**Hand-over after the visit to the packing hall**

The customer packs goods in cartons at several lines and stacks them on pallets by hand. They want a robot cell that does the stacking and can be moved to another line the same day. We expect to sell 300 a year.

- **Cartons:** 440 x 500 x 300 mm, up to 20 kg, taped shut, stacked without gaps. Rated payload at the tool flange is 30 kg, including whatever holds the carton.
- **Infeed:** the line hands cartons over 560 mm above the floor. The cell brings its own length of conveyor, with room for two cartons.
- **Pallets:** two at a time, 1,200 x 1,240 mm and 172 mm high, filled to 2.2 m above the floor.
- **Rate:** five cartons a minute, averaged over a pallet.
- **Moving:** the customer's hand pallet truck has two 160 mm forks, 540 mm over both. No drilling into the floor. The robot unit passes a gate 2.0 m wide with the arm parked and the conveyor taken separately. Some lines stand on a mezzanine, so the cell may weigh 650 kg at most, conveyor included.
- **Supply:** one 220 V, 16 A socket, 3.3 kW. Compressed air at 6 bar is at every line.
- **Surroundings:** indoors, with much cardboard dust; IP54.
- **People:** staff take away the full pallet while the other is being filled. The customer doesn't want a fence.
- **Service:** their own fitters must be able to change a failed joint with hand tools in one shift.
- **Cost:** works cost up to €25,000 a cell, and no more than €80,000 of tooling in total.

**Design reasoning**

Masses below are estimates to be confirmed by weighing.

**1. The far corner of the far pallet sets the reach.** The near pallet stands close beside the base. The far one starts 354 mm from the skirt, which leaves room for the mains plug and air hose. Its outermost carton centre lies 1.734 m from the arm's turning axis. The tool runs 235 mm beside that axis, so the arm must reach √(1.734² − 0.235²) = 1.72 m in its own plane. Links of 1,050 and 850 mm give 1.90 m.

**2. A lift covers the stack height.** The wrist works 348 mm above the carton's top: at 820 mm for the first layer and 2,548 mm for a 2.2 m stack. A fixed shoulder halfway would need √(1.72² + 0.864²) = 1.92 m, more than the arm has. A longer arm would load the shoulder more. The shoulder therefore rides from 1,515 to 2,015 mm on a 500 mm lift, and the far corner needs 1.85 m at the first layer and 1.80 m at the top.

**3. Wide feet instead of ballast.** The gate allows 2.0 m, so the cross beam is 1,786 mm long over its caps, with feet at ±830 mm. The nearest tipping line is then 0.54 m from the arm's axis. About 430 kg of base, lift, cabinet and first joint gives 430 × 9.81 × 0.54 = 2.3 kN m against roughly 0.6 kN m from the stretched arm. With feet only under the side beams, at ±267 mm, the margin falls to about 1.3. Ballast would use up the mezzanine's allowance. The base is welded from steel tube and laser-cut plate. Both skirts have two fork pockets, so that the truck's forks pass right through. Against a closed near skirt they would enter only 637 mm, and the unit could tip on their tips.

**4. Guiding and driving the lift.**
- A 250 mm square tube with 5 mm walls runs on two size 25 rails with four blocks, 310 mm apart in height. The arm's 1.2 kN m, and 2.0 kN of weight held by a screw 0.234 m in front of the column's middle, put (1.2 + 0.47)/(2 × 0.31) = 2.7 kN on each block, which is rated 32.7 kN.
- About 200 kg rides on it, or 2.0 kN; the drive is rated 3.6 kN. The 25 x 5 ball screw hangs from its upper bearing, so the weight pulls it and can't buckle it.
- The motor gives 3.2 N m and needs 2,000 × 0.005/(2π × 0.9) = 1.8 N m. At 210 mm/s it turns at 2,520 rpm.
- Rubber buffers meet the carriage 10 mm past each end of the stroke. Steel horns land 5 mm later.

**5. Six axes from three joint sizes.** A parallel-link arm with four axes has fewer motors, but needs its own castings and rods throughout. Six coaxial joints in three sizes, two of each, make 600 of most joint pieces a year, which serves the cost aim. Frameless motors drive hollow reducers.

| Joint | Load, N m | Rated / peak, N m |
|---|---|---|
| J1 turn | acceleration only | 340 / 960 |
| J2 shoulder | 1,020 at the far corner with a 20 kg carton | 1,050 / 1,530 |
| J3 elbow | 9.81 × (42 × 0.85 + 4 × 0.43) = 367, forearm level | 380 / 610 |
| J4 roll | 9.81 × 36 × 0.19 = 67 | 150 / 395 |
| J5 pitch | near zero with the tool plumb | 80 / 178 |
| J6 turn | acceleration only | 80 / 178 |

The shoulder motor needs 1,050/(160 × 0.8) = 8.2 N m, its rated torque, at 20 × 160 = 3,200 rpm. Its 12 N m brake holds 12 × 160 = 1,920 N m. The elbow has a cycloidal reducer, the others strain wave. The reducers' crossed roller bearings carry the links.

**6. Cast links and housings.** Housings, both arm links and the foot are sand-cast in A356. Dies for 300 to 600 castings a year would break the tooling limit. Casting also gives the housing its hollow side branch, which would waste much metal if milled from solid. The upper arm's slim part is 130 mm across with 6 mm walls. It sees about 880 N m, or 13 MPa, so stiffness matters more than strength.

**7. A joint that fitters can part.** Joints and links meet as spigot and socket, clocked by a pull dowel and held by 8 or 12 radial countersunk screws. A silicone band covers them. A bolted flange would stand out beyond the housing. Under each moulded ABS cap lie the boards and an air union, so plugs and tube part there.

**8. Lines inside the arm.** A 48 V pair, a bus cable and an 8 mm air tube pass through the hollow joints. The narrowest bore is 17 mm. Outside hoses would catch on cartons. An energy chain follows the lift.

**9. Gripping from above.** Side clamps need gaps between cartons, and there are none. Thirty-six 40 mm bellows cups in two banks hold 36 × 42 = 1,512 N against 196 N of carton. The banks are extruded, so their air chambers need no deep drilling. A non-return valve holds the vacuum for a while if the air fails; cardboard leaks, so the time left to set the carton down must be measured.

**10. Dust.** Rotary lip seals close the joints, foam closes caps, door and hatch, and a rubber wiper presses on the column at the roof. The cabinet has a filter fan and a filtered outlet.

**11. One socket.** A 48 V, 62 A supply (3.0 kW) feeds the arm, and a 1 kW drive the lift. Together they could exceed 3.3 kW, so the controller must not ask for both at full power. Peak shoulder torque at full speed would take 1,530 × 2.09 = 3.2 kW before losses, so it is kept for lower speeds.

**12. Stopping.** The stop button and a guard socket work a safety relay. It orders a ramp down and after 0.5 s drops two contactors in series and the lift drive's torque.

**13. The infeed.** Twelve 60 mm rollers have their tops at 560 mm. One is a motor roller, and round belts drive the rest. It stands on its own legs and moves separately, once its three cables are unplugged from their sockets in the cross beam. The sockets are alike and need marks, which aren't in the model yet. Wired straight to the cabinet's terminals, they would have to be unwired and wired again at each move, and would lie in the forks' way.

**Making**
- Base, tower, cabinet and conveyor: laser-cut and folded sheet, sawn tube and bar, welded and powder-coated. Rail seats are milled; the carriage's after welding.
- Castings: sand-cast, then milled or turned, drilled in jigs and painted.
- Motor casings, carriers, output flanges and tubes: turned 6061. Rotor shafts: turned C45 with ground journals.
- Caps: injection-moulded. Bands: compression-moulded.
- Bought: reducers, motors, brakes, encoders, rails, ball screw, servo, supplies, controls, cups, ejector and rollers.

**Assembly**
1. Weld and paint the base; fit feet, pallet sensors and the conveyor's sockets.
2. Screw the tower plate with rails and blocks between its gussets. Add column, screw and motor, then bolt and dowel the lift to the base.
3. Push the wiper over the column, and lower the cabinet with its wired backplate over both. Screw it down through door and hatch, and glue the wiper under the roof.
4. Build each drive on its reducer and slide it into its housing. Add seal, output flange, boards and cap.
5. Join the arm from the foot outward, threading the cables, and stretch on the bands.
6. Fit the gripper, set the zeros, and test earth, stops and vacuum.

**Check against the brief**
The model that follows doesn't yet have the stronger shoulder and elbow, the safety controller, the scanners, the cabinet's seal against the deck and the marks on the conveyor's sockets called for here; each of them holds up its release.
- 20 kg cartons: to be tested. The shoulder holds about 1,020 of 1,050 N m at the worst corner, and that 3% is less than the masses may be out. The elbow has hardly more in hand, 367 of 380 N m with the forearm level.
- Stacked without gaps: the gripper, 306 x 464 mm, stays inside the carton's outline; how closely the arm places cartons is to be tested.
- 30 kg at the flange: missed at full stretch. The shoulder sees some 1,140 N m there, so that pose may be passed through but not held. To about 1.6 m the shoulder stays within its rating by estimate, but with the forearm level the elbow sees about 380 N m, its full rating; to be tested. The shoulder needs a reducer and motor rated for 1,250 N m, a tenth above those 1,140, and the elbow likewise for 420 N m, which also gives both a margin with 20 kg cartons; size, weight and price are to be worked out, and whether they fit the housings shared with J1 and J4.
- Infeed at 560 mm with two cartons: met; the conveyor is 1,282 mm long, and two cartons take at most 2 × 500 = 1,000 mm.
- Both pallets to 2.2 m: reach met, 1.85 of 1.90 m. The forearm's clearance over the cabinet at the nearest row is to be tested. The shoulder's cap swings some 480 mm from the arm's axis, and the near pallet starts at 324 mm. The stacking pattern must therefore keep to that pallet's outer edge, where two 500 mm rows start at 564 mm.
- Five a minute: to be tested; my budget is about 10 s a carton.
- Pallet truck: to be tested for tipping with the arm parked. The forks pass through both skirts.
- No floor fixings: met at rest, missed in motion. Moving, it depends on the controller's 2 m/s limit, which is 60°/s of J1 at full reach, and nothing monitors that limit. A safety controller must; which one, and how it reads the joints safely, is to be worked out. Emergency stops and power cuts, at which the brakes grip without a ramp, must be tested for tipping at full reach with the lift up.
- 2.0 m gate: met, 1,786 mm.
- Move within a day: to be tested. The conveyor's cables unplug at the cross beam, with the cabinet shut.
- 650 kg: to be confirmed by weighing. The pieces as drawn come to roughly 600 kg, which leaves some 50 kg for the stronger shoulder and elbow, the safety controller and the scanners.
- 220 V, 3.3 kW: to be tested, with the power limit of point 11.
- 6 bar air: not shown. Regulator, valve and the long 8 mm tube take part of the pressure; what reaches the ejector must be worked out against its data.
- IP54: to be tested, above all at the column wiper. The cabinet also needs a seal against the deck, which the model lacks.
- No fence: missed as delivered. The joints have no torque sensors, and a scanner on the guard socket would stop the whole arm whenever a pallet is fetched. Every cell must be delivered with scanners around it, wired to the safety controller, which must keep the arm away from the pallet being fetched; distances follow from the measured stopping time, and the works cost rises. Whether the other pallet can still be filled at those distances is to be tested.
- Joint change in a shift: to be tested.
- Cost and tooling: not costed. Shared joint sizes, sand casting and laser-cut steel serve them. Before release the cell must be priced against €25,000, and its patterns, moulds and extrusion die against €80,000.
- My own trade-off: the cabinet door swings over the near pallet, so it opens only when that pallet is empty.

design.py (build123d, millimetres) builds the pieces and their assembly, and ends with product, the parts list, where each made piece names the folder of its shop programs. Its other words: bodies: what moves as one, the first standing still; joins: how the copies of a body hold; joints: a tree, each at 0 in the pose drawn; stops: copies that meet at the end of a range; loops: pins that close a linkage; couples: gears, screws, belts and cables; cables: drawn only; order: each copy with the way it comes from, and how far; show: about six seconds of the product at work; bends: pressed aside as the other moves; carries: the load of its use; yearly: how many are made in a year; spec: the ratings, loads, sizes and flows of such a product; drives: what moves each axis; tools: tool points with their payload. Part 1 of 5:

FILE: design.py
"""Movable collaborative carton palletizer: a six-axis arm on a lifting column, with its cabinet, vacuum gripper and infeed conveyor."""

import math
from collections import defaultdict
from contextlib import contextmanager
from dataclasses import dataclass
from functools import cache

from build123d import *


# ---------------------------------------------------------------- threads
PITCH = {3: 0.5, 4: 0.7, 5: 0.8, 6: 1, 8: 1.25, 10: 1.5, 12: 1.75, 16: 2}
CORE = {3: 2.5, 4: 3.3, 5: 4.2, 6: 5, 8: 6.8, 10: 8.5, 12: 10.2, 16: 14}
CLEAR = {3: 3.4, 4: 4.5, 5: 5.5, 6: 6.6, 8: 9, 10: 11, 12: 13.5}
HEAD = {3: 5.5, 4: 7, 5: 8.5, 6: 10, 8: 13, 10: 16, 12: 18}
G18, G18_PITCH, G18_CORE = 9.73, 0.907, 8.8  # ISO 228 G1/8
G14, G14_PITCH, G14_CORE = 13.16, 1.337, 11.8  # ISO 228 G1/4


def circle_of(radius, count, start=0.0):
    """Points evenly spaced round a circle."""
    turns = [math.radians(start + 360 * k / count) for k in range(count)]
    return [(radius * math.cos(a), radius * math.sin(a)) for a in turns]


def grid_of(xs, ys):
    return [(x, y) for x in xs for y in ys]


def moved(points, by):
    return [(x + by[0], y + by[1]) for x, y in points]


def both(value):
    return (-value, value)


# ---------------------------------------------------------------- the three joint sizes
@dataclass(frozen=True)
class Reducer:
    """Hollow reducer unit with its own output bearing and seals"""
    flange: float
    flange_t: float
    flange_pcd: float
    flange_m: int
    flange_screw: int
    screws: int
    body: float
    depth: float
    nose: float
    output: float
    output_pcd: float
    output_m: int
    output_screw: int
    input: float
    input_pcd: float
    input_m: int
    input_screw: int
    bore: float


@dataclass(frozen=True)
class Motor:
    """Frameless torque motor"""
    outside: float
    stack: float
    gap: float
    bore: float
    coil: float
    rim: float
    slots: int
    poles: int


@dataclass(frozen=True)
class Bridge:
    """A power board's tongue, which lies in the housing's bulge, and its sockets"""
    length: float
    width: float
    corner: float
    power_in: tuple
    power_out: tuple
    plug_x: float  # the motor's three-pole plug
    plug_pitch: float
    holes: tuple = ()


HEAVY = Bridge(length=102, width=84, corner=12, power_in=(-95, -11), power_out=(-95, 11), plug_x=-81, plug_pitch=12, holes=((-70, -37), (-70, 37)))
LIGHT = Bridge(length=74, width=52, corner=8, power_in=(-67, -13), power_out=(-67, 13), plug_x=-52, plug_pitch=7)


@dataclass(frozen=True)
class Size:
    """A joint along z: its output end at z = 0, the side branch toward +x and the bulge toward -x."""
    name: str
    radius: float  # round neck
    bulge: float  # centre of the bulge from the axis
    nose: float  # radius of the bulge
    height: float  # over the cap
    centre: float  # height of the branch's axis
    branch: float  # end of the branch from the axis
    step: float  # underside of the bulge
    high: float  # cap's rim on the branch side
    low: float  # cap's rim on the bulge
    edge: float  # rounding of the cap
    wall: float
    mouth: float  # radius that takes the reducer's flange
    socket: float  # radius that takes the next link's spigot
    spigot: float  # length of the spigot, and width of the band
    spigot_bore: float  # radius
    radial_m: int  # screws under the band
    radial_screw: int
    pin: float  # clocking pin
    pin_l: float
    face: float  # height of the reducer's output face
    seal: tuple  # lip seal: bore, outside, width
    reducer: Reducer
    motor: Motor
    hub: float  # the magnets' seat, from the foot of the stack
    casing: float  # motor casing
    casing_pcd: float
    casing_m: int
    casing_screw: int
    journal: tuple  # rotor's bearing: bore, outside
    shaft_bore: float
    brake: tuple  # outside, height
    tube: tuple  # outside, bore
    steady: tuple  # tube's bearing: bore, outside
    encoder: float  # rings' outside
    lead: float  # each of the motor's three fine-stranded cores in thin-wall FEP: 10, 6 and 1.5 mm2
    lead_hole: float
    bridge: Bridge

    branch_r = property(lambda s: s.radius - 2)
    band_r = property(lambda s: s.branch_r - BAND_T)
    tip = property(lambda s: s.bulge + s.nose)
    ramp = property(lambda s: (round(-0.55 * s.radius), round(0.45 * s.radius)))
    seat = property(lambda s: s.face + s.reducer.nose)
    rear = property(lambda s: s.seat + s.reducer.depth)
    stack_z = property(lambda s: s.rear + 12)
    hub_top = property(lambda s: s.stack_z + s.hub)
    bearing_z = property(lambda s: s.stack_z + s.motor.stack + 11)
    casing_top = property(lambda s: s.bearing_z + BEARING_W)
    land = property(lambda s: s.casing_top - PILOT)  # the carrier stands here, round the casing's pilot
    pilot_r = property(lambda s: s.casing_pcd / 2 - 6)
    carrier_z = property(lambda s: s.casing_top + s.brake[1] + RING_ROOM)
    carrier_top = property(lambda s: s.carrier_z + CARRIER_T)
    notch_r = property(lambda s: s.brake[0] / 2 + 2)
    cooled = property(lambda s: s.bridge is HEAVY)  # a heat spreader lies under the bridge
    power_z = property(lambda s: s.carrier_top + BOARD_POST)
    control_z = property(lambda s: s.power_z + BOARD_T + BOARD_POST)
    lead_r = property(lambda s: (s.brake[0] + s.lead) / 2 + 1)
    pin_depth = property(lambda s: s.pin_l + 1 - (s.band_r - s.socket))
    seal_floor = property(lambda s: SEAL_Z + s.seal[2])
    union_z = property(lambda s: s.control_z - UNION_L - 3)
    post_top = property(lambda s: s.height - CAP_WALL - CAP_BOSS)

    @property
    def posts(s):
        """The cap's three posts: x, y and the height of the rim there."""
        side = (s.radius - POST_INSET) * math.cos(math.radians(45))
        return [(POST_INSET - s.tip, 0, s.low), (side, side, s.high), (side, -side, s.high)]


LARGE = Size("Large", radius=112, bulge=70, nose=84, height=315, centre=137, branch=143, step=64, high=254, low=189, edge=12, wall=6,
             mouth=107.5, socket=98, spigot=22, spigot_bore=82, radial_m=8, radial_screw=25, pin=6, pin_l=20, face=14, seal=(200, 216, 7),
             reducer=Reducer(flange=214, flange_t=18, flange_pcd=198, flange_m=8, flange_screw=35, screws=12, body=175, depth=48, nose=34, output=148,
                             output_pcd=118, output_m=10, output_screw=30, input=72, input_pcd=62, input_m=4, input_screw=50, bore=46),
             motor=Motor(outside=115, stack=50, gap=87, bore=72, coil=6.5, rim=2.8, slots=24, poles=28), hub=37,
             casing=148, casing_pcd=132, casing_m=6, casing_screw=90, journal=(50, 65), shaft_bore=42, brake=(96, 22),
             tube=(38, 32), steady=(35, 47), encoder=64, lead=5.1, lead_hole=6, bridge=HEAVY)
MEDIUM = Size("Medium", radius=80, bulge=58, nose=66, height=230, centre=110, branch=125, step=48, high=194, low=134, edge=10, wall=6,
              mouth=74.5, socket=68, spigot=20, spigot_bore=55, radial_m=6, radial_screw=20, pin=5, pin_l=16, face=10, seal=(135, 150, 6),
              reducer=Reducer(flange=147, flange_t=11, flange_pcd=134, flange_m=6, flange_screw=25, screws=8, body=122, depth=32, nose=26, output=97,
                              output_pcd=72, output_m=8, output_screw=25, input=52, input_pcd=44, input_m=3, input_screw=35, bore=32),
              motor=Motor(outside=100, stack=25, gap=75, bore=62, coil=6, rim=2.5, slots=24, poles=28), hub=24,
              casing=120, casing_pcd=110, casing_m=5, casing_screw=60, journal=(35, 47), shaft_bore=30, brake=(80, 17),
              tube=(28, 22), steady=(25, 37), encoder=51, lead=4, lead_hole=5, bridge=HEAVY)
SMALL = Size("Small", radius=66, bulge=44, nose=52, height=196, centre=90, branch=99, step=40, high=160, low=115, edge=8, wall=5,
             mouth=60.5, socket=55, spigot=18, spigot_bore=45, radial_m=5, radial_screw=16, pin=4, pin_l=12, face=9, seal=(110, 122, 5),
             reducer=Reducer(flange=118, flange_t=9, flange_pcd=105, flange_m=5, flange_screw=20, screws=8, body=90, depth=25, nose=21, output=76,
                             output_pcd=58, output_m=6, output_screw=20, input=40, input_pcd=33, input_m=3, input_screw=30, bore=24),
             motor=Motor(outside=70, stack=18, gap=51, bore=40, coil=5, rim=2, slots=18, poles=20), hub=20,
             casing=88, casing_pcd=79, casing_m=4, casing_screw=55, journal=(25, 37), shaft_bore=22, brake=(58, 12),
             tube=(21, 17), steady=(20, 32), encoder=41, lead=2.2, lead_hole=3, bridge=LIGHT)

MOTOR_VOLTS, MOTOR_KT, MOTOR_RPM = 48, 0.13, 3300  # the joint motors' winding: bus, N m per A rms, and speed at rated torque
MOTOR_KE = MOTOR_KT * math.sqrt(2 / 3) * math.pi / 30  # peak volts between two phases, per rpm
NO_LOAD_RPM = round(MOTOR_VOLTS / MOTOR_KE, -2)
JOINT_GAP = 1  # between a housing and the link that it turns
SLIP, WIDE_SLIP = 0.04, 0.14  # clearance of pilots, and of spigots, reducers and the brake discs' flats
PRESS = 0.012  # interference of a ground journal in its bearing (k5), and of a pin in its reamed hole
PIN_PLAY = 0.2  # of a clocking pin in the socket, whose countersunk screws centre the spigot
BOND = 0.04  # room for retaining compound
LEAD_IN = 0.5
PILOT = 2  # depth of the pilots of reducer and motor casing
SEAL_Z, SEAL_RIM, SEAL_GRIP = 2.5, 1.5, 0.1  # the lip seal's depth in the mouth, the flange's rim that shields it, and its interference
STEP_SLOPE = math.tan(math.radians(6))  # draft of the bulge's floor
CAST_STOCK = 2.5
BLEND = 5  # between neck and branch
BAND_T, BAND_GRIP = 2, 0.8  # a band is moulded this much under its rebate's radius
CAP_WALL, CAP_BOSS, CAP_DRAFT, POST_INSET = 3, 3, 1, 14
CAP_SEAL, CAP_GAP, CAP_BED = 3, 2, 0.2  # foam strip as sold, as squeezed, and the share of the squeeze on its glued side
CAP_BOSS_R, CAP_SINK_R, POST_THREAD = (4.6, 4.8), 4.6, 9.5
BEARING_W, CARRIER_T, CASING_THREAD = 7, 10, 14
NOTCH_W, CARRIER_SCREW_ANGLE, M4_SINK = 24, 62, (7.6, 4.2)  # the carrier's four notches pass the leads and the casing's screws
RING_W, RING_TRACK, RING_LIP, RING_GAP, RING_ROOM, RING_SCREW = 9, 4, 1, 1, 12, 6  # encoder rings
RING_TRACK_Z = {"rotor": RING_W - RING_TRACK, "output": 0}  # each track lies on the carrier's side of its hub, in front of its read head
RING_SCREW_Z = {"rotor": 2.5, "output": 6}
FLAT = 0.55  # depth of the flats that drive the brake disc
AIR_D, AIR_LANE, UNION_D, UNION_L, UNION_GRIP = 8, 4.2, 13.2, 37, 17  # air tube, and its union under each cap
READER_L, READER_W, READER_H, READER_PITCH = 10, 24, 8, 16
BOARD_D, BOARD_HOLE, BOARD_T, BOARD_POST, BOARD_THREAD = 84, 26, 1.6, 12, 9
BOARD_HOLES = circle_of(38, 4, 45)
SPREADER_X, SPREADER_W, SPREADER_HOLE, SPREADER_BOSS, SPREADER_SCREWS = (-74, -20), 82, 66, 7, grid_of([-38], both(21))
SPREADER_BOSSES = [*BOARD_HOLES[1:3], *HEAVY.holes]
HEAT_PAD, HEAT_PAD_AT, PAD_GAP = (22, 70, 0.6), (-54, 0), 0.5  # gap pad under the bridge, squeezed to the height of the spreader's bosses
BUS_IN, BUS_OUT, BRAKE_PLUG, TOOL_PLUG = (-6, -36), (-6, 36), (-19, -30), (-18, 28)  # sockets on the control board
STACK_AT, STACK_PITCH, STACK_H = (34.5, 0), 2.54, 8.5  # header and socket between the two boards, 2 x 9 poles
ENCODER_PLUGS = [(-35, -10), (-35, 10)]

# ---------------------------------------------------------------- arm
UPPER_ARM, FOREARM = 1050, 850
SHOULDER_ANGLE, FOREARM_ANGLE = 36.5, 68.5  # above and below level
UPPER_L = UPPER_ARM - LARGE.branch - MEDIUM.branch
FORE_L = FOREARM - MEDIUM.centre - JOINT_GAP - SMALL.branch
UPPER_SKIN = [(LARGE.branch_r, 0), (99, 20), (82, 55), (70, 110), (65, 200), (65, 560), (68, 670), (75, 740), (MEDIUM.branch_r, UPPER_L)]
UPPER_ROOM = [(LARGE.spigot_bore, 14), (73, 58), (63, 112), (59, 200), (59, 560), (62, 670), (64, 730), (MEDIUM.spigot_bore, UPPER_L - 4)]
FORE_SKIN = [(MEDIUM.branch_r, 28), (68, 50), (57, 90), (50, 160), (48, 260), (48, 480), (51, 555), (58, 610), (SMALL.branch_r, FORE_L)]
FORE_ROOM = [(MEDIUM.socket - CAST_STOCK, 26), (59, 52), (51, 92), (45, 160), (43, 260), (43, 480), (46, 555), (49, 605), (SMALL.spigot_bore, FORE_L - 4)]
FOOT_H, FOOT_SIDE, FOOT_CORNER, FOOT_FLANGE, FOOT_CONE = 105, 249, 10, 9, 124
FOOT_FLOOR, FOOT_BORE = 14, 90
FOOT_BOLTS, FOOT_SCALLOP = grid_of(both(90), both(90)), 22
FOOT_INNER_BOLTS, FOOT_DOWELS, FOOT_DOWEL = circle_of(68, 4, 45), circle_of(68, 2), 8
FOOT_RECESS, FOOT_RECESS_R = (90, 30, 34, 104), 6.5  # width, height, height of its middle, its floor from the axis

# ---------------------------------------------------------------- gripper; the tool flange is ISO 9409-1-63-4-M6
TOOL_D, TOOL_OUT, TOOL_PILOT, TOOL_PIN, TOOL_PCD = 94, 27, 40, 6, 63
TOOL_HOLES, TOOL_PIN_AT = circle_of(TOOL_PCD / 2, 4, 45), (TOOL_PCD / 2, 0)
TOOL_SINK, TOOL_THREAD, TOOL_PIN_DEPTH, DRIVER_HOLE = 11, 13, 8, 10.5
SPACER_L, SPACER_D, SPACER_SHANK, SPACER_FLANGE, SPACER_BORE = 106, 84, 52, 10, 32
SPACER_HOLES = circle_of(34, 4)
PLATE_X, PLATE_Y, PLATE_T, PLATE_SINK = 200, 370, 12, 13.6
PLATE_POCKET, PLATE_POCKET_Y, PLATE_POCKET_R = (140, 136, 9.5), 112, 11  # from below, to save weight
BANK_L, BANK_W, BANK_H, BANK_Y, BANK_COVER, BANK_CAP = 282, 160, 63, 150, 1, 10.4
GASKET_T, GASKET_GAP, GASKET_STOP, GASKET_HOLE = 2, 1.6, 10, 10.4  # as cut, as squeezed, and the cap's bosses that stop it there
BANK_FLOOR, BANK_SIDE, BANK_ROOF, BANK_WEB, BANK_WEB_Y, BANK_PAD = 5, 3, 2, 2, 25, 6
BANK_PORT_Z, BANK_VACUUM_Z, BANK_TOP_THREAD, BANK_END_THREAD, CAP_SINK = 32, 36, 14, 16, (11, 6)
BANK_SCREWS = grid_of(both(80), both(BANK_WEB_Y))
CUPS = grid_of([47 * (k - 2.5) for k in range(6)], (-50, 0, 50))
CUP_D, CUP_FOLD, CUP_HEX, CUP_H, CUP_THREAD = 40, 36.8, 5, 44, 7.5
EJECTOR, BLOW_OFF_VALVE = (124, 44, 40), (80, 15, 18)
EJECTOR_HOLES = [(x, 0) for x in both(53)]
CARTON = (440, 500, 300)

# ---------------------------------------------------------------- base
DECK_Z, DECK_T, BASE_LOW, BASE_HALF, BASE_END, SKIRT_T, END_T = 222, 8, 40, 320, 873, 3, 5
WING_X, WING_W, WING_H, WING_HALF = -620, 120, 180, 890
BEAM_W, BEAM_H, TUBE_WALL, TUBE_R = 100, 120, 4, 8
DECK_HALF, DECK_END = BASE_HALF - SKIRT_T, BASE_END - END_T
BEAM_Y, BEAM_LOW = DECK_HALF - BEAM_W / 2, DECK_Z - DECK_T - BEAM_H
BAR_W, BAR_T, BAR_X, BAR_BOLTS = 80, 25, (-185, 220), (-170, -90, 90, 170)
FEET_X, WING_FEET = (825, 0), both(830)
FOOT_PLATE = (96, 98, 16)
PAD_D, PAD_H, STEM_L = 110, 20, 90
PAD_SOLE = (100, 4, 1.5)  # non-slip rubber: diameter, thickness, and what stands out below the pad
FORK_X, FORK_W, FORK_H = (-210, 170), 190, 100  # pockets in both skirts for a hand truck, whose forks pass right through and take both side beams
PALLET, PALLET_NEAR, PALLET_FAR = (1200, 1240, 172), -324, 674
PALLET_RUNNERS, PALLET_DECK, PALLET_FORKS = [(0, 220), (560, 800), (1070, 1240)], 125, [(172, 428), (772, 1028)]
PALLET_SENSOR_Y, PALLET_SENSOR_Z = both(760), 130  # level with the deck of a pallet to EN 13698
SENSOR_SINK = 1  # under the face that guides the pallet
CONV_SOCKET_Y, CONV_SOCKET_Z = (-407, -437, -467), 142  # the conveyor's sockets in the cross beam; their cables run above the pallet sensors'
CONV_SOCKET_M, CONV_SOCKET_L, CONV_PLUG_L = 16, 16, 40
DECK_WAY = (330, 150, 50)  # cable hole: x, y, diameter
ENTRY_WAYS = list(zip(circle_of(10, 5), (4, 4, 4, 4, 5)))  # place and diameter of each cable in the sealed entry
GROMMET_LIP = (3, 2)  # over the hole's edge and over the plate
DECK_EARTH = (400, 30)

# ---------------------------------------------------------------- lift
STROKE, OVERRUN = 500, 10  # the working stroke, and the free run from each end of it to the buffers
COLUMN, COLUMN_R = 250, 10  # the arm's foot lies within its outline, so that no ledge closes on the roof
COLUMN_WALL, COLUMN_LOW, TOP_T, FOOT_Z = 5, 267, 20, 1272
CARRIAGE_T, CARRIAGE_HALF, CARRIAGE_TOP, SEAT_CUT = 15, 200, 705, 1
RAIL_Y, RAIL_LOW, RAIL_L, RAIL_W, RAIL_H, RAIL_PITCH = 162, 250, 960, 23, 22, 60  # profile rail 25
SEAT_PLAY = 0.1
BLOCK_H, BLOCK_W, BLOCK_L, BLOCK_Z = 36, 70, 104.6, (330, 640)
BLOCK_HOLES = grid_of(both(28.5), both(22.5))
BLOCK_X = COLUMN / 2 + CARRIAGE_T - SEAT_CUT
RAIL_X = BLOCK_X + BLOCK_H
RAIL_HOLES = [RAIL_LOW + RAIL_PITCH * (k + 0.5) for k in range(RAIL_L // RAIL_PITCH)]
TOWER_T, TOWER_HALF, TOWER_TOP, GUSSET_T, SOLE_T, SOLE_X = 15, 205, 1250, 8, 15, (-218, 260)
TOWER_X, TOWER_LOW = RAIL_X - SEAT_CUT, DECK_Z + SOLE_T
TOWER_BACK = TOWER_X + TOWER_T
PAD_X, PAD_HALF = TOWER_BACK - SEAT_CUT, 70  # milled seat of the ball screw's bearings
GUSSET_SCREWS, GUSSET_THREAD = grid_of([TOWER_X + TOWER_T / 2], range(280, TOWER_TOP, 130)), 14
TOWER_SLOT = (72, 285, 862)  # width, bottom, top
TOWER_PLAY, WELD_ROOM = 0.5, 8  # of the plate between the welded gussets, and its corners' relief over their welds
TOWER_EDGE = TOWER_HALF - TOWER_PLAY / 2
SOLE_DOWELS, SOLE_DOWEL = list(zip(BAR_X, (0, 130))), 10
SCREW_X, SCREW_LOW, SCREW_THREAD, SCREW_LEAD = PAD_X + 46, 269, 600, 5
SCREW_TOP = SCREW_LOW + SCREW_THREAD
NUT_Z, NUT_D, NUT_BLOCK = 305, 40, (64, 40, 36)  # bracket: width, height, reach past the screw
NUT_BORE, NUT_THREAD = NUT_D + 0.4, 13
BRACKET_SCREWS, BRACKET_THREAD, KEY_HOLE = grid_of(both(20), both(10)), 19, 14
NUT_HOLES = [circle_of(25.5, 8)[k] for k in (0, 1, 3, 4, 5, 7)]
MOTOR_Z, MOTOR_HOLES = SCREW_TOP + 116, circle_of(45, 4, 45)
FIXED_HOLES, FLOAT_HOLES = grid_of(both(55), (SCREW_TOP + 20, SCREW_TOP + 90)), grid_of(both(35), [SCREW_LOW - 13])
BUFFER_H, BUFFERS = 20, grid_of([COLUMN / 2 + 11.5], both(70))
HORN_W, HORN_H = 20, 15  # steel stops on the carriage, which land when the buffers have given a quarter
STOP_Z = CARRIAGE_TOP + STROKE + OVERRUN + BUFFER_H
LIMITS = grid_of([105], (COLUMN_LOW - 3, CARRIAGE_TOP + STROKE + 3))  # they trip just beyond the working stroke
CARRIAGE_MID = (COLUMN_LOW + CARRIAGE_TOP) / 2
MANIFOLD, MANIFOLD_SCREWS, GREASE_PORTS = (80, 36, 12), grid_of(both(30), [0]), both(10)
CHAIN_X, CHAIN_Y, CHAIN_Z, CHAIN_OFFSET, CHAIN_SCREWS = -165, -70, 400, 40, both(26)
CHAIN_WAY = (50, 320)  # diameter and height of the cable holes under the chain's ends

# ---------------------------------------------------------------- cabinet
CAB_REAR, CAB_FRONT, CAB_HALF, CAB_TOP, CAB_KNEE, CAB_SLOPE = -253, BASE_END, 250, 1270, 232, 20
SHEET, BEND_R = 1.5, 1.5
FRONT_R, REAR_R, END_LEG = 45, 15, 20
SIDE_X = (CAB_REAR + REAR_R + END_LEG, CAB_FRONT - FRONT_R - END_LEG)
SLOPE = math.tan(math.radians(CAB_SLOPE))
DOOR_X, DOOR_LOW, DOOR_TOP, DOOR_KNEE, DOOR_GAP, DOOR_DEPTH = (110, 802), 276, 1135, 400, 4, 20.5
FRAME_OUT, FRAME_IN, FRAME_DEPTH, PIVOT = 7.5, 18, 29, 10
PIVOT_SPACER = 9.8  # leaves the door 0.4 of end play
PIVOT_X, PIVOT_Y, SHOULDER_L = DOOR_X[0] + DOOR_GAP + PIVOT, PIVOT - CAB_HALF, 12
STAY_DOOR, STAY_FRAME = Vector(90, 32), Vector(176, 35)  # the stay's two pins from the door's pivot
STAY_W, STAY_T, STAY_Z, LUG_W, LUG_T = 18, 2, 301, 24, 3
HATCH, HATCH_Z, HATCH_LAP, HATCH_T = (380, 600), 575, 25, 2  # service opening in the rear wall
HATCH_SEAL, HATCH_GAP, RIVET_NUT_D, RIVET_NUT_HEAD = 1.5, 1, 7, 10  # foam as cut, and as squeezed down to the rivet nuts' heads
HATCH_SCREWS = grid_of(both((HATCH[0] + HATCH_LAP) / 2), range(-300, 301, 150)) + grid_of(both(70), both((HATCH[1] + HATCH_LAP) / 2))
DOOR_SWING, SEAL_T, WIPER_T, DOOR_PIVOT_HOLE, FRAME_PIVOT_HOLE = 100, 12, 3, 5.3, 6.3
SEAL_BED = 0.5  # share of the door seal's squeeze on its glued side
WIPER_W, WIPER_GRIP = 20, 0.3  # its edge presses on the column
LATCH, LATCH_PLATE, LATCH_CUT, LATCH_STUDS = (755, 697), (30, 128), (22, 92), both(55)
LATCH_AXIS, TONGUE_T, TONGUE_W, TONGUE_EDGE, TONGUE_RAMP = 25, 5, 48, 0.6, 15
FLOOR_T, FLOOR_W = 3, 28
FLOOR_TABS = [(480, -200), (284, 200)]  # they bring their screws out from under door frame and backplate
FLOOR_HOLES = grid_of((-235, 855), both(120)) + FLOOR_TABS
PANEL_HOLE, PANEL_PITCH = 22, 1.5  # 22 mm pilot devices, IEC 60947-5-1
SCREEN_AT, SCREEN, SCREEN_GLASS, SCREEN_CUT, SCREEN_STUDS = 315, (330, 386), (284, 346), (296, 352), grid_of(both(120), both(184))
GLASS_GAP, GLASS_BED = 1.5, 1
LAMPS, BUTTON_ROW = grid_of([60], (-150, 0, 150)), 575  # down the slope, across
BUTTONS, RESET_BUTTON, STOP_BUTTON = grid_of([BUTTON_ROW], (-135, 0, 60)), (BUTTON_ROW, -60), (BUTTON_ROW, 135)
ISOLATOR_Z, ISOLATOR_SHAFT, ISOLATOR_HOLES = 792, 12, grid_of(both(24), both(24))
VENT_Z, VENT, VENT_CUT, FAN_DEPTH, VENT_HOLES = 532, 164, 126, 60, grid_of(both(72), both(72))
OUTLET = (20, 1100)
ISOLATOR_TURN = -25
BACK_EARTH, WALL_EARTH, DOOR_EARTH = (314, 560), (260, 560), (PIVOT_X + 70, 360)
STUD_L, STUD_FLANGE, TAG_T, TAG_WIRE = 10, 1, 1.6, (14, 0, 2.1)  # earth studs, and where the wire leaves a tag
INLETS = [(480, 268), (600, 268)]  # mains and air
GUARD_SOCKET = (400, 268)  # for a scanner, light curtain or gate switch
PLUG_D, PLUG_Y = 56, 530
BACK_X, BACK_Z, BACK_T, BOSS_L = (290, 770), (310, 950), 4, 16
BACK_Y = CAB_HALF - SHEET - BOSS_L - BACK_T
BACK_HOLES = grid_of((BACK_X[0] + 14, BACK_X[1] - 14), (BACK_Z[0] + 14, BACK_Z[1] - 14))
DIN_Z, DIN_L, DUCT_Z, DUCT, DUCT_PITCH = 620, 460, (725, 515), 40, 20  # top-hat rail 35 x 7.5, EN 60715
BACK_MID = sum(BACK_X) / 2
# Screwed units: middle x, middle z, width, height, depth, screws
UNITS = {"Arm supply": (470, 855, 278, 160, 64, grid_of(both(120), both(86))), "Lift drive": (660, 855, 56, 160, 150, grid_of([0], both(86))),
         "Brake resistor": (720, 855, 40, 160, 22, grid_of([0], both(86))), "Motion controller": (420, 405, 190, 120, 56, grid_of(both(80), both(66))),
         "Filter regulator": (600, 405, 50, 120, 60, grid_of([0], both(66))), "Vacuum valve": (690, 405, 60, 70, 40, grid_of([0], both(41))),
         "Braking chopper": (747, 420, 36, 100, 100, grid_of([0], both(56)))}
# Units on the rail: middle x, width, height, depth
RAIL_UNITS = {"Earth terminals": [(320, 16, 56, 48)], "Breaker": [(350, 36, 84, 70)], "Control supply": [(401, 62, 124, 112)], "Safety relay": [(444, 23, 100, 112)],
              "Arm breaker": [(469, 26, 84, 70)], "Contactor": [(505, 45, 84, 96), (551, 45, 84, 96)], "Arm terminals": [(590, 30, 84, 70)],
              "I/O module": [(636, 60, 100, 70)], "Gateway": [(682, 30, 100, 80)], "Terminals": [(720, 40, 56, 48)]}

# ---------------------------------------------------------------- conveyor
CONV_X, CONV_Y, CONV_Z, CONV_T, CONV_LIP, CONV_FOOT = (-2065, -783), (-540, 185), (248, 624), 3, 22, 46
CONV_MID, CONV_SPAN = sum(CONV_Y) / 2, CONV_Y[1] - CONV_Y[0] - 2 * CONV_T
ROLLER_D, ROLLER_Z, ROLLER_PITCH, ROLLER_GAP = 60, 530, 102.5, 8
ROLLER_X = [-875 - ROLLER_PITCH * k for k in range(12)]
GROOVES, GROOVE_D, BELT_D = (CONV_SPAN / 2 - 35, CONV_SPAN / 2 - 60), 48, 5
ROD_D, ROD_THREAD, RODS = 16, 12, [(-883, 325), (-1301, 325), (-1719, 325), (-1390, 449)]
SPARE_HOLES = grid_of((-1719, -1610, -1290), [RODS[-1][1]])
EYES, EYE_Z, EYE_SCREWS = (-1336, -1849), 544, both(32)
EYE_BODY = (20, 51)  # above its screws, so that it looks over the rollers
LEG_WALL, LEG_PLUG = 2, 4
LEG, LEG_X, LEG_CAP, LEG_Y, LEG_SCREWS, PANEL_H = 40, (-2000, -843), (96, 44, 6), 22, grid_of(both(36), [10]), 115
LOCK_Y, LOCK_PLATE, LOCK_D, LOCK_LOW, PEDAL_L = 15, 4, 50, 30, 145  # floor lock under the rear leg frame, released


def roof_under(x):
    """Height of the roof's underside."""
    return min(CAB_TOP - SHEET, CAB_TOP - SHEET / math.cos(math.radians(CAB_SLOPE)) - (x - CAB_KNEE) * SLOPE)


def door_outline(grow):
    """The door opening's five corners (x, z), moved out by grow."""
    x0, x1, half = DOOR_X[0] - grow, DOOR_X[1] + grow, math.tan(math.radians(CAB_SLOPE / 2))
    knee, top = DOOR_KNEE + grow * half, DOOR_TOP + grow
    return [(x0, DOOR_LOW - grow), (x1, DOOR_LOW - grow), (x1, top - (x1 - knee) * SLOPE), (knee, top), (x0, top)]


# ================================================================ features that many pieces share
UP, DOWN = (Align.CENTER, Align.CENTER, Align.MIN), (Align.CENTER, Align.CENTER, Align.MAX)
CUT = Mode.SUBTRACT


def level(z):
    return Plane.XY.offset(z)


def under(z):
    """The plane at height z, looking down; x stays, y is mirrored."""
    return Plane((0, 0, z), x_dir=(1, 0, 0), z_dir=(0, 0, -1))


def disc(d, z0, z1, mode=Mode.ADD, at=((0, 0),)):
    with Locations(*[(x, y, z0) for x, y in at]):
        Cylinder(d / 2, z1 - z0, align=UP, mode=mode)


def block(xs, ys, zs, mode=Mode.ADD):
    with Locations((min(xs), min(ys), min(zs))):
        Box(abs(xs[1] - xs[0]), abs(ys[1] - ys[0]), abs(zs[1] - zs[0]), align=Align.MIN, mode=mode)


def holes(plane, points, d, depth):
    with Locations(*[plane.location * Pos(x, y) for x, y in points]):
        Cylinder(d / 2, depth, align=DOWN, mode=CUT)


def tapped(plane, points, m, depth):
    """Blind threads, with the tap drill's hole three pitches deeper."""
    holes(plane, points, m, depth)
    holes(plane, points, CORE[m], depth + 3 * PITCH[m])


def outline(*points, plane=Plane.XZ):
    with BuildSketch(plane) as sketch:
        with BuildLine():
            Polyline(*points, close=True)
        make_face()
    return sketch.sketch


def turned(*points, mode=Mode.ADD):
    """Revolves an outline of (radius, z) about the z axis."""
    revolve(outline(*points), Axis.Z, mode=mode)


def hexagon(across, z0, z1, mode=Mode.ADD):
    with BuildSketch(level(z0)) as sketch:
        RegularPolygon(across / 2, 6, major_radius=False)
    extrude(sketch.sketch, z1 - z0, mode=mode)


def slab(width, height, radius, z0, z1, mode=Mode.ADD, at=(0, 0)):
    with BuildSketch(level(z0)) as sketch:
        with Locations(at):
            RectangleRounded(width, height, radius)
    extrude(sketch.sketch, z1 - z0, mode=mode)


def radial(frame, radius, z, angle):
    """A plane on a cylinder about the frame's z axis, looking outward."""
    return Plane(frame * Rot(Z=angle) * Pos(radius, 0, z) * Rot(Y=90))


def radial_angles(s):
    return [360 * (k + 0.5) / s.reducer.screws for k in range(s.reducer.screws)]


def sink(s):
    """Mouth of the countersinks under a band, for ISO 10642 heads."""
    return 2.24 * s.radial_m + 1


def cut_socket(s, mouth):
    """The socket for a spigot, its band's rebate, screw holes and pin hole; mouth looks out of it."""
    depth, middle = s.spigot + 2, -s.spigot / 2
    bore = outline((0, -depth), (s.socket, -depth), (s.socket, -LEAD_IN), (s.socket + LEAD_IN, 0), (0, 0))
    rebate = outline((s.band_r, -s.spigot), (s.radius, -s.spigot), (s.radius, 0), (s.band_r, 0))
    for section in (bore, rebate):
        revolve(mouth * section, Plane(mouth).location.z_axis, mode=CUT)
    for angle in radial_angles(s):
        plane = radial(mouth, s.band_r, middle, angle)
        holes(plane, [(0, 0)], CLEAR[s.radial_m], s.band_r - s.socket + 2)
        with Locations(plane.location):
            Cone(1, sink(s) / 2, sink(s) / 2 - 1, align=DOWN, mode=CUT)
    holes(radial(mouth, s.band_r, middle, 0), [(0, 0)], s.pin + PIN_PLAY, s.band_r - s.socket + 2)


def drill_spigot(s, mouth):
    """Threads and pin hole of a spigot that stands in that socket."""
    deep = s.socket - s.spigot_bore + 2
    for angle in radial_angles(s):
        holes(radial(mouth, s.socket, -s.spigot / 2, angle), [(0, 0)], s.radial_m, deep)
    holes(radial(mouth, s.socket, -s.spigot / 2, 0), [(0, 0)], s.pin, s.pin_depth)  # blind: its floor and the band shut the pin in


# ================================================================ joints
def pear(s, inset=0.0, z=0.0):
    """Outline of a housing above its step: the neck and the bulge, joined by two flanks."""
    big, small = s.radius - inset, s.nose - inset
    sine = (big - small) / s.bulge
    cosine = math.sqrt(1 - sine**2)
    a, b = (-big * sine, big * cosine), (-s.bulge - small * sine, small * cosine)
    with BuildSketch(level(z)) as sketch:
        with BuildLine():
            ThreePointArc((a[0], -a[1]), (big, 0), a)
            Line(a, b)
            ThreePointArc(b, (-s.bulge - small, 0), (b[0], -b[1]))
            Line((b[0], -b[1]), (a[0], -a[1]))
        make_face()
    return sketch.sketch


def rim_line(s, lift=0.0):
    """The parting between housing and cap, as (x, z): low on the bulge, a ramp, high at the branch."""
    back = lift * math.tan(math.atan2(s.high - s.low, s.ramp[1] - s.ramp[0]) / 2)
    return [(-200, s.low + lift), (s.ramp[0] - back, s.low + lift), (s.ramp[1] - back, s.high + lift), (200, s.high + lift)]


def above_rim(s, lift=0.0):
    with BuildPart() as room:
        extrude(outline(*rim_line(s, lift), (200, 400), (-200, 400)), 200, both=True)
    return room.part


def below_floor(s, inner, outer, lift):
    """The ring under the bulge's coned underside, or under the floor inside it."""
    z = lambda r: s.step + lift - (s.tip - r) * STEP_SLOPE
    with BuildPart() as ring:
        turned((inner, -60), (outer, -60), (outer, z(outer)), (inner, z(inner)))
    return ring.part


def branch_mouth(s):
    return Plane((s.branch, 0, s.centre), x_dir=(0, 0, 1), z_dir=(1, 0, 0)).location


@cache
def housing_skin(s):
    with BuildPart() as skin:
        extrude(pear(s), s.height)
        add(below_floor(s, s.radius, 200, 0), mode=CUT)
        with Locations(branch_mouth(s) * Rot(Z=180)):
            Cylinder(s.branch_r, s.branch, align=DOWN)
        fillet(skin.edges().filter_by(GeomType.BSPLINE).filter_by(lambda e: e.center().X > 0), BLEND)
    return skin.part


@cache
def housing_room(s):
    """The hollow as cast, with stock on its bores"""
    bore, inside, shoulder = s.socket - CAST_STOCK, s.branch_r - s.wall, -s.spigot - 4
    with BuildPart() as side:
        revolve(outline((0, -s.branch), (inside, -s.branch), (inside, shoulder - 4), (bore, shoulder), (0, shoulder)), Axis.Z)
    with BuildPart() as room:
        add(branch_mouth(s) * side.part)
        extrude(pear(s, s.wall), s.height + 20)
        add(below_floor(s, 0, 200, s.wall), mode=CUT)
        with BuildPart() as socket:
            with Locations(branch_mouth(s) * Pos(0, 0, -s.branch)):
                Cylinder(bore, s.branch + 20, align=UP)
            add(below_floor(s, 0, s.radius, s.wall), mode=CUT)
        neck, body = s.mouth - CAST_STOCK, s.reducer.body / 2 - CAST_STOCK
        turned((0, -20), (neck, -20), (neck, s.seat - 5), (body, s.seat - 2), (body, s.step + s.wall), (0, s.step + s.wall))
        for x, y, z in s.posts:  # lugs for the cap's posts
            way = Vector(0, math.copysign(1, y), 0) if y else Vector(-1, 0, 0)
            with Locations(Plane(Vector(x, y, z - 6) - way * 5, z_dir=way).location):
                Cone(8.5, 11, 34, align=UP, mode=CUT)
    return room.part


def flange_holes(s):
    return circle_of(s.reducer.flange_pcd / 2, s.reducer.screws, 180 / s.reducer.screws)


@cache
def make_housing(s):
    g, seal = s.reducer, s.seal[1] / 2
    with BuildPart() as housing:
        add(housing_skin(s))
        add(above_rim(s), mode=CUT)
        add(housing_room(s), mode=CUT)
        turned((0, 0), (seal + LEAD_IN, 0), (seal, LEAD_IN), (seal, s.seal_floor), (s.mouth, s.seal_floor), (s.mouth, s.seat), (g.body / 2 + LEAD_IN, s.seat),
               (g.body / 2, s.seat + LEAD_IN), (g.body / 2, s.step + s.wall), (0, s.step + s.wall), mode=CUT)
        holes(under(s.seat), flange_holes(s), g.flange_m, s.step + s.wall - s.seat)
        cut_socket(s, branch_mouth(s))
        for x, y, z in s.posts:
            tapped(level(z), [(x, y)], 4, POST_THREAD)
    return housing.part


def cap_shell(s, inset):
    with BuildPart() as shell:
        extrude(pear(s, inset, s.low), s.height - inset - s.low, taper=CAP_DRAFT)
        fillet(shell.edges().group_by(Axis.Z)[-1], s.edge - inset)
    return shell.part


@cache
def make_cap(s):
    with BuildPart() as cap:
        add(cap_shell(s, 0))
        add(cap_shell(s, CAP_WALL), mode=CUT)
        add(above_rim(s, CAP_GAP), mode=Mode.INTERSECT)
        with Locations(*[(x, y, s.post_top) for x, y, _ in s.posts]):
            Cone(*CAP_BOSS_R, CAP_BOSS + 1, align=UP)
        with Locations(*[(x, y, s.height) for x, y, _ in s.posts]):
            CounterSinkHole(CLEAR[4] / 2, CAP_SINK_R, CAP_WALL + CAP_BOSS, 90)
    return cap.part


@cache
def make_cap_seal(s):
    with BuildPart() as strip:
        extrude(pear(s, 0.8, s.low - 1), s.high - s.low + 5)
        extrude(pear(s, 0.8 + CAP_SEAL, s.low - 1), s.high - s.low + 5, mode=CUT)
        add(above_rim(s, -CAP_BED), mode=Mode.INTERSECT)
        add(above_rim(s, CAP_SEAL - CAP_BED), mode=CUT)
    return strip.part


@cache
def make_band(s):
    """As moulded; it is stretched into its rebate, whose shoulder and the next housing keep it there."""
    inner, outer = s.band_r - BAND_GRIP, s.branch_r
    with BuildPart() as band:
        turned((inner, -s.spigot), (outer, -s.spigot), (outer, -0.2), (inner, -0.2))
    return band.part


def collar_section(s):
    """The part of an output flange that lies in the housing's mouth: from its rim over the seal's track and the reducer's pilot to the tube's seat."""
    r, track, top, pilot, seat = s.mouth - 0.3, s.seal[0] / 2, s.face + PILOT, (s.reducer.output + SLIP) / 2, s.steady[0] / 2
    return [(r, -JOINT_GAP), (r, SEAL_RIM), (track, SEAL_RIM), (track, top - 2.5), (track - 0.8, top),
            (pilot + LEAD_IN, top), (pilot, top - LEAD_IN), (pilot, s.face), (seat + 0.2, s.face), (seat, s.face - 0.2)]


def output_holes(s):
    return circle_of(s.reducer.output_pcd / 2, s.reducer.screws, 180 / s.reducer.screws)


def output_flange_section(s):
    end, r = -JOINT_GAP - s.spigot, s.socket - WIDE_SLIP / 2
    return [(s.spigot_bore, end), (r - 1, end), (r, end + 1), (r, -JOINT_GAP), *collar_section(s), (s.steady[0] / 2, -2), (s.spigot_bore, -2)]


@cache
def make_output_flange(s):
    with BuildPart() as flange:
        turned(*output_flange_section(s))
        holes(level(s.face), output_holes(s), CLEAR[s.reducer.output_m], s.face + 2)
        drill_spigot(s, Pos(0, 0, -JOINT_GAP))
    return flange.part


def tool_flange_section():
    end, r, seat = -TOOL_OUT, TOOL_D / 2, SMALL.steady[0] / 2
    return [(TOOL_PILOT / 2 + LEAD_IN, end), (r - 2, end), (r, end + 2), (r, -JOINT_GAP), *collar_section(SMALL), (seat, end + 8), (TOOL_PILOT / 2, end + 8), (TOOL_PILOT / 2, end + LEAD_IN)]


@cache
def make_tool_flange():
    with BuildPart() as flange:
        turned(*tool_flange_section())
        holes(level(SMALL.face), output_holes(SMALL), CLEAR[6], SMALL.face + 2)
        holes(under(-TOOL_OUT), output_holes(SMALL), TOOL_SINK, TOOL_OUT - 2)
        tapped(under(-TOOL_OUT), TOOL_HOLES, 6, TOOL_THREAD)
        holes(under(-TOOL_OUT), [TOOL_PIN_AT], TOOL_PIN, TOOL_PIN_DEPTH)
        holes(under(-TOOL_OUT), [TOOL_PIN_AT], TOOL_PIN - 0.2, TOOL_PIN_DEPTH + 2)
    return flange.part


def output_tube_section(s):
    """Its far end slides in the steady bearing, with the shoulder 1 clear of it."""
    outer, inner, end = s.tube[0] / 2, s.tube[1] / 2, (s.steady[0] - SLIP) / 2
    top, neck = s.carrier_top + RING_GAP + RING_W - RING_LIP, s.carrier_top - BEARING_W - 1
    return [(inner + 0.4, -2), (end - 0.3, -2), (end, -1.7), (end, s.face), (outer, s.face), (outer, neck), (end, neck), (end, top - 0.3), (end - 0.3, top),
            (inner + 0.4, top), (inner, top - 0.4), (inner, -1.6)]


@cache
def make_output_tube(s):
    with BuildPart() as tube:
        turned(*output_tube_section(s))
    return tube.part


def input_holes(s):
    return circle_of(s.reducer.input_pcd / 2, 4, 45)


def rotor_shaft_section(s):
    hub, j, bore, pilot, face, top = (s.motor.bore - BOND) / 2, (s.journal[0] + PRESS) / 2, s.shaft_bore / 2, (s.reducer.input + SLIP) / 2, s.rear + 6, s.carrier_z - RING_GAP - RING_LIP
    rim = s.motor.bore / 2 + 3
    return [(pilot + 0.3, face - PILOT), (rim, face - PILOT), (rim, s.stack_z - 2), (hub, s.stack_z - 2), (hub, s.hub_top - LEAD_IN), (hub - LEAD_IN, s.hub_top), (j + 1, s.hub_top),
            (j + 1, s.bearing_z), (j, s.bearing_z), (j, top - 0.3), (j - 0.3, top), (bore, top), (bore, face), (pilot, face), (pilot, face - PILOT + 0.3)]


@cache
def make_rotor_shaft(s):
    with BuildPart() as shaft:
        turned(*rotor_shaft_section(s))
        holes(level(s.hub_top), input_holes(s), CLEAR[s.reducer.input_m], s.hub_top - s.rear - 6)
        for side in (-1, 1):
            block((side * (s.journal[0] / 2 - FLAT), side * 40), both(20), (s.casing_top + 1, s.carrier_z), CUT)
    return shaft.part


def casing_holes(s):
    return circle_of(s.casing_pcd / 2, 4)


def carrier_holes(s):
    return circle_of((s.casing_pcd - 1) / 2, 4, CARRIER_SCREW_ANGLE)


def brake_holes(s):
    return circle_of(s.brake[0] / 2 - 3.5, 3)


def lead_holes(s):
    """The motor's cores leave along the axis, inside the casing's outline, so that they pass the housing's bore."""
    pitch = math.degrees((s.lead_hole + 2) / s.lead_r)
    return [circle_of(s.lead_r, 1, 90 + k * pitch)[0] for k in (-1, 0, 1)]


def motor_casing_section(s):
    r, seat, coil, outer = s.casing / 2, (s.motor.outside + BOND) / 2, s.motor.outside / 2 - s.motor.rim + 0.6, (s.journal[1] + BOND) / 2
    shoulder, wall, pilot = s.stack_z + s.motor.stack, s.bearing_z - 2, s.pilot_r - SLIP / 2
    return [(seat + LEAD_IN, s.rear), (r - LEAD_IN, s.rear), (r, s.rear + LEAD_IN), (r, s.land - LEAD_IN), (r - LEAD_IN, s.land), (pilot, s.land),
            (pilot, s.casing_top - 0.3), (pilot - 0.3, s.casing_top), (outer + 0.3, s.casing_top), (outer, s.casing_top - 0.3), (outer, s.bearing_z),
            (outer - 1.5, s.bearing_z), (outer - 1.5, wall), (coil, wall), (coil, shoulder), (seat, shoulder), (seat, s.rear + LEAD_IN)]


@cache
def make_motor_casing(s):
    with BuildPart() as casing:
        turned(*motor_casing_section(s))
        holes(level(s.land), casing_holes(s), CLEAR[s.casing_m], s.land - s.rear)
        tapped(level(s.land), carrier_holes(s), 4, POST_THREAD)
        holes(level(s.casing_top), brake_holes(s), 3, BEARING_W + 2)
        holes(level(s.casing_top), lead_holes(s), s.lead_hole, BEARING_W + 2)
    return casing.part


def reader_holes(s):
    return grid_of(both(READER_PITCH / 2), [-s.encoder / 2 - 0.5 - READER_L / 2])


def post_holes(s):
    """Where the power board stands on posts; its other holes lie on the heat spreader."""
    return [hole for hole in BOARD_HOLES if not (s.cooled and hole in SPREADER_BOSSES)]


def carrier_section(s):
    r, outer, seat = s.casing / 2, (s.steady[1] + BOND) / 2, s.carrier_top - BEARING_W
    return [(s.pilot_r + 0.3, s.land), (r - LEAD_IN, s.land), (r, s.land + LEAD_IN), (r, s.carrier_top - LEAD_IN), (r - LEAD_IN, s.carrier_top), (outer + 0.3, s.carrier_top),
            (outer, s.carrier_top - 0.3), (outer, seat), (outer - 1.5, seat), (outer - 1.5, s.carrier_z), (s.pilot_r, s.carrier_z), (s.pilot_r, s.land + 0.3)]

@cache
def make_carrier(s):
    """A bell over the brake, centred on the motor casing; it holds the steady bearing and the read heads, and leads the bridge's heat away"""
    with BuildPart() as carrier:
        turned(*carrier_section(s))
        with BuildSketch(level(s.land)):
            with PolarLocations(s.notch_r + NOTCH_W, 4):
                SlotOverall(2 * NOTCH_W, NOTCH_W)
        extrude(amount=s.carrier_top - s.land, mode=CUT)
        holes(level(s.carrier_top), carrier_holes(s), CLEAR[4], s.carrier_top - s.land)
        holes(level(s.carrier_top), carrier_holes(s), *M4_SINK)
        holes(level(s.carrier_top), reader_holes(s), CLEAR[3], CARRIER_T)
        tapped(level(s.carrier_top), post_holes(s), 3, BOARD_THREAD)
        if s.cooled:
            holes(level(s.carrier_top), SPREADER_SCREWS, 4, CARRIER_T)
    return carrier.part


@cache
def make_board(bridge=None):
    """The bare control board, or with a bridge's tongue a power board."""
    with BuildPart() as board:
        with BuildSketch() as sketch:
            if bridge:
                Rectangle(bridge.length, bridge.width, align=(Align.MAX, Align.CENTER))
                fillet(sketch.vertices().group_by(Axis.X)[0], bridge.corner)
            Circle(BOARD_D / 2)
        extrude(amount=BOARD_T)
        if bridge and bridge.width < BOARD_D:
            fillet(board.edges().filter_by(Axis.Z).filter_by(lambda e: -BOARD_D / 2 < e.center().X < -BOARD_HOLE), 3)
        disc(BOARD_HOLE, 0, BOARD_T, CUT)
        disc(3.2, 0, BOARD_T, CUT, [*BOARD_HOLES, *(bridge.holes if bridge else ())])
    return board.part


@cache
def make_heat_spreader():
    """A block between the bridge and the carrier"""
    with BuildPart() as spreader:
        slab(SPREADER_X[1] - SPREADER_X[0], SPREADER_W, 3, 0, BOARD_POST - PAD_GAP, at=(sum(SPREADER_X) / 2, 0))
        disc(SPREADER_HOLE, 0, BOARD_POST, CUT)
        disc(SPREADER_BOSS, 0, BOARD_POST, at=SPREADER_BOSSES)
        disc(3, 0, BOARD_POST, CUT, SPREADER_BOSSES)
        disc(CLEAR[4], 0, BOARD_POST, CUT, SPREADER_SCREWS)
        holes(level(BOARD_POST - PAD_GAP), SPREADER_SCREWS, *M4_SINK)
    return spreader.part


@cache
def make_gap_pad():
    with BuildPart() as pad:
        Box(*HEAT_PAD)
    return pad.part


@cache
def make_air_union():
    with BuildPart() as union:
        disc(UNION_D, 0, UNION_L)
        disc(AIR_D - 2, 0, UNION_L, CUT)
        disc(AIR_D, 0, UNION_GRIP, CUT)
        disc(AIR_D, UNION_L - UNION_GRIP, UNION_L, CUT)
    return union.part


@cache
def make_stacking_socket():
    with BuildPart() as socket:
        block(both(STACK_PITCH), both(4.5 * STACK_PITCH), (-STACK_H, 0))
        with Locations((0, 0, -STACK_H)):
            with GridLocations(STACK_PITCH, STACK_PITCH, 2, 9):
                Box(0.7, 0.7, 6.5, align=UP, mode=CUT)
    return socket.part


@cache
def make_reducer_case(s, cycloidal=False):
    g = s.reducer
    with BuildPart() as case:
        disc(g.body - WIDE_SLIP, s.face + PILOT + 1, s.rear)
        chamfer(case.edges().filter_by(GeomType.CIRCLE), 0.8)
        disc(g.flange, s.seat - g.flange_t, s.seat)
        if cycloidal:  # its pin ring fills the mouth
            disc(g.flange, s.face + PILOT + 1, s.seat)
            disc(HEAD[g.flange_m] + 1, s.face, s.seat - g.flange_t, CUT, flange_holes(s))
        disc(s.motor.outside, s.rear, s.rear + PILOT)
        disc(g.output + 0.8, s.face, s.seat - 2, CUT)
        disc(g.input + 0.8, s.face, s.rear + PILOT, CUT)
        holes(level(s.seat), flange_holes(s), CLEAR[g.flange_m], g.flange_t)
        holes(level(s.rear), casing_holes(s), s.casing_m, CASING_THREAD)
    return case.part


@cache
def make_reducer_output(s):
    g = s.reducer
    with BuildPart() as output:
        disc(g.output, s.face, s.seat - 2.3)
        chamfer(output.edges().filter_by(GeomType.CIRCLE), LEAD_IN)
        disc(g.input + 0.8, s.face, s.seat, CUT)
        holes(under(s.face), output_holes(s), g.output_m, 2 * g.output_m)
    return output.part


@cache
def make_reducer_input(s):
    g = s.reducer
    with BuildPart() as shaft:
        disc(g.input, s.face + 1, s.rear + 6)
        disc(g.bore, s.face, s.rear + 6, CUT)
        holes(level(s.rear + 6), input_holes(s), g.input_m, 9)
    return shaft.part


@cache
def make_stator(s):
    m = s.motor
    with BuildPart() as stack:
        disc(m.outside, 0, m.stack)
        disc(m.gap, 0, m.stack, CUT)
        with PolarLocations(m.gap / 2, m.slots):
            Box(2.4, 1.2, m.stack, align=UP, mode=CUT)
    return stack.part


@cache
def make_windings(s):
    m = s.motor
    outer, inner = m.outside / 2 - m.rim, m.gap / 2 + 1.3
    with BuildPart() as windings:
        for z, way in ((0, -1), (m.stack, 1)):
            turned((inner, z), (outer, z), (outer, z + way * (m.coil - 1.5)), (outer - 1.5, z + way * m.coil), (inner + 1.5, z + way * m.coil), (inner, z + way * (m.coil - 1.5)))
        with Locations((0, 0, -m.coil), (0, 0, m.stack + m.coil)):
            with PolarLocations((outer + inner) / 2, m.slots):
                Box(outer - inner + 2, 1, m.coil * 1.5, mode=CUT)
    return windings.part


@cache
def make_magnets(s):
    m = s.motor
    with BuildPart() as rotor:
        disc(m.gap - 1.2, -2, m.stack + 2)
        disc(m.bore, -2, m.stack + 2, CUT)
        with Locations((0, 0, m.stack / 2)):
            with PolarLocations(m.gap / 2 - 0.6, m.poles):
                Box(4, 0.5, m.stack + 4, mode=CUT)
    return rotor.part


@cache
def make_ring(bore, outside, width):
    with BuildPart() as ring:
        disc(outside, 0, width)
        disc(bore, 0, width, CUT)
    return ring.part


def make_inner_ring(bore, outside):
    return make_ring(bore, bore + 3.8, BEARING_W)


def make_outer_ring(bore, outside):
    return make_ring(bore + 4.3, outside, BEARING_W)


@cache
def make_brake(s):
    d, h = s.brake
    with BuildPart() as brake:
        disc(d, 0, h)
        disc(CLEAR[3], 0, h, CUT, brake_holes(s))
        disc(s.journal[1] - 3, 0, h, CUT)
        disc(d - 12, 2.7, 5.3, CUT)
    return brake.part


@cache
def make_brake_disc(s):
    with BuildPart() as rotor:
        disc(s.brake[0] - 13, 3, 5)
        disc(s.journal[0] + 6, 1, 9)
        with BuildSketch():
            Circle(s.journal[0] / 2 + SLIP)
            Rectangle(s.journal[0] - 2 * FLAT + WIDE_SLIP, 100, mode=Mode.INTERSECT)
        extrude(amount=9, mode=CUT)
    return rotor.part


@cache
def make_reader(hole):
    with BuildPart() as reader:
        slab(READER_L, READER_W, 1.5, 0, READER_H)
        disc(hole, 0, READER_H, CUT, grid_of([0], both(READER_PITCH / 2)))
    return reader.part


@cache
def make_encoder_ring(kind, seat, bore, outside):
    """A magnetic track on a hub with a set screw; its lip stops on the shaft's end."""
    with BuildPart() as ring:
        disc(outside - 2, 0, RING_W)
        disc(outside, RING_TRACK_Z[kind], RING_TRACK_Z[kind] + RING_TRACK)
        disc(seat, 0, RING_W - RING_LIP, CUT)
        disc(bore, 0, RING_W, CUT)
        holes(radial(Location(), outside / 2, RING_SCREW_Z[kind], 180), [(0, 0)], 3, outside / 2)
    return ring.part


def make_rotor_ring(s):
    return make_encoder_ring("rotor", s.journal[0] + SLIP, s.shaft_bore, s.encoder)


def make_output_ring(s):
    return make_encoder_ring("output", s.steady[0], s.tube[1] + 1, s.encoder)


@cache
def make_lip_seal(s):
    """It stands still in the housing; its greased lip runs on the hard-anodised flange."""
    track, outer, width = s.seal[0] / 2, s.seal[1] / 2 + SEAL_GRIP, s.seal[2]
    with BuildPart() as seal:
        turned((track + 1, 0), (outer, 0), (outer, width), (outer - 1.8, width), (outer - 1.8, 1.5), (track + 2.2, 1.5), (track + 1.2, width - 0.5), (track - SEAL_GRIP, width - 1.5))
    return seal.part


# ================================================================ links
def link_body(skin, ends):
    """A solid of revolution whose side flows through skin, a tube between two flares, closed by the straight lines of ends."""
    k = next(k for k in range(len(skin)) if skin[k][0] == skin[k + 1][0])
    chord = lambda a, b: (Vector(b) - Vector(a)).normalized()
    with BuildPart() as body:
        with BuildSketch(Plane.XZ):
            with BuildLine():
                Spline(*skin[:k + 1], tangents=(chord(*skin[:2]), (0, 1)))
                Line(skin[k], skin[k + 1])
                Spline(*skin[k + 1:], tangents=((0, 1), chord(*skin[-2:])))
                Polyline(skin[-1], *ends, skin[0])
            make_face()
        revolve(axis=Axis.Z)
    return body.part


def spigot_section(s, z, way):
    """From a link's shoulder at z over its spigot to the axis."""
    r, end = s.socket - WIDE_SLIP / 2, z + way * s.spigot
    return [(r, z), (r, end - way), (r - 1, end), (0, end)]


def link_room(room, length):
    return link_body(room, [(room[-1][0], length + 70), (0, length + 70), (0, -70), (room[0][0], -70)])


UPPER_ROOT, UPPER_END = Rot(), Pos(0, 0, UPPER_L) * Rot(X=180)
FORE_ROOT, FORE_END = Rot(X=180), Pos(0, 0, FORE_L) * Rot(X=180)


@cache
def make_upper_arm():
    with BuildPart() as arm:
        add(link_body(UPPER_SKIN, [*spigot_section(MEDIUM, UPPER_L, 1), *spigot_section(LARGE, 0, -1)[::-1]]))
        add(link_room(UPPER_ROOM, UPPER_L), mode=CUT)
        drill_spigot(LARGE, UPPER_ROOT)
        drill_spigot(MEDIUM, UPPER_END)
    return arm.part


@cache
def make_forearm():
    with BuildPart() as arm:
        add(link_body(FORE_SKIN, [*spigot_section(SMALL, FORE_L, 1), (0, 0), (MEDIUM.branch_r, 0)]))
        add(link_room(FORE_ROOM, FORE_L), mode=CUT)
        cut_socket(MEDIUM, FORE_ROOT)
        drill_spigot(SMALL, FORE_END)
    return arm.part


FOOT_SKIN = [(FOOT_CONE, FOOT_FLANGE), (LARGE.branch_r + 1, FOOT_H - LARGE.spigot)]
FOOT_ROOM = [(LARGE.socket - 6, FOOT_FLOOR + 6), (LARGE.socket - 12, FOOT_FLOOR)]
FOOT_RECESS_FACE = Plane((0, -FOOT_RECESS[3], FOOT_RECESS[2]), x_dir=(1, 0, 0), z_dir=(0, -1, 0))


@cache
def make_arm_foot():
    with BuildPart() as foot:
        with BuildSketch():
            RectangleRounded(FOOT_SIDE, FOOT_SIDE, FOOT_CORNER)
        extrude(amount=FOOT_FLANGE, taper=2)
        turned((0, FOOT_FLANGE), *FOOT_SKIN, (FOOT_SKIN[1][0], FOOT_H), (0, FOOT_H))
        turned((0, FOOT_H), (LARGE.socket - CAST_STOCK, FOOT_H), *FOOT_ROOM, (0, FOOT_FLOOR), mode=CUT)
        cut_socket(LARGE, Pos(0, 0, FOOT_H))
        disc(FOOT_BORE, 0, FOOT_FLOOR, CUT)
        disc(FOOT_SCALLOP, FOOT_FLANGE, FOOT_H, CUT, FOOT_BOLTS)
        disc(CLEAR[12], 0, FOOT_FLOOR, CUT, FOOT_BOLTS + FOOT_INNER_BOLTS)
        disc(FOOT_DOWEL, 0, FOOT_FLOOR, CUT, FOOT_DOWELS)
        with BuildSketch(FOOT_RECESS_FACE):
            RectangleRounded(FOOT_RECESS[0], FOOT_RECESS[1], FOOT_RECESS_R)
        extrude(amount=30, mode=CUT)
    return foot.part
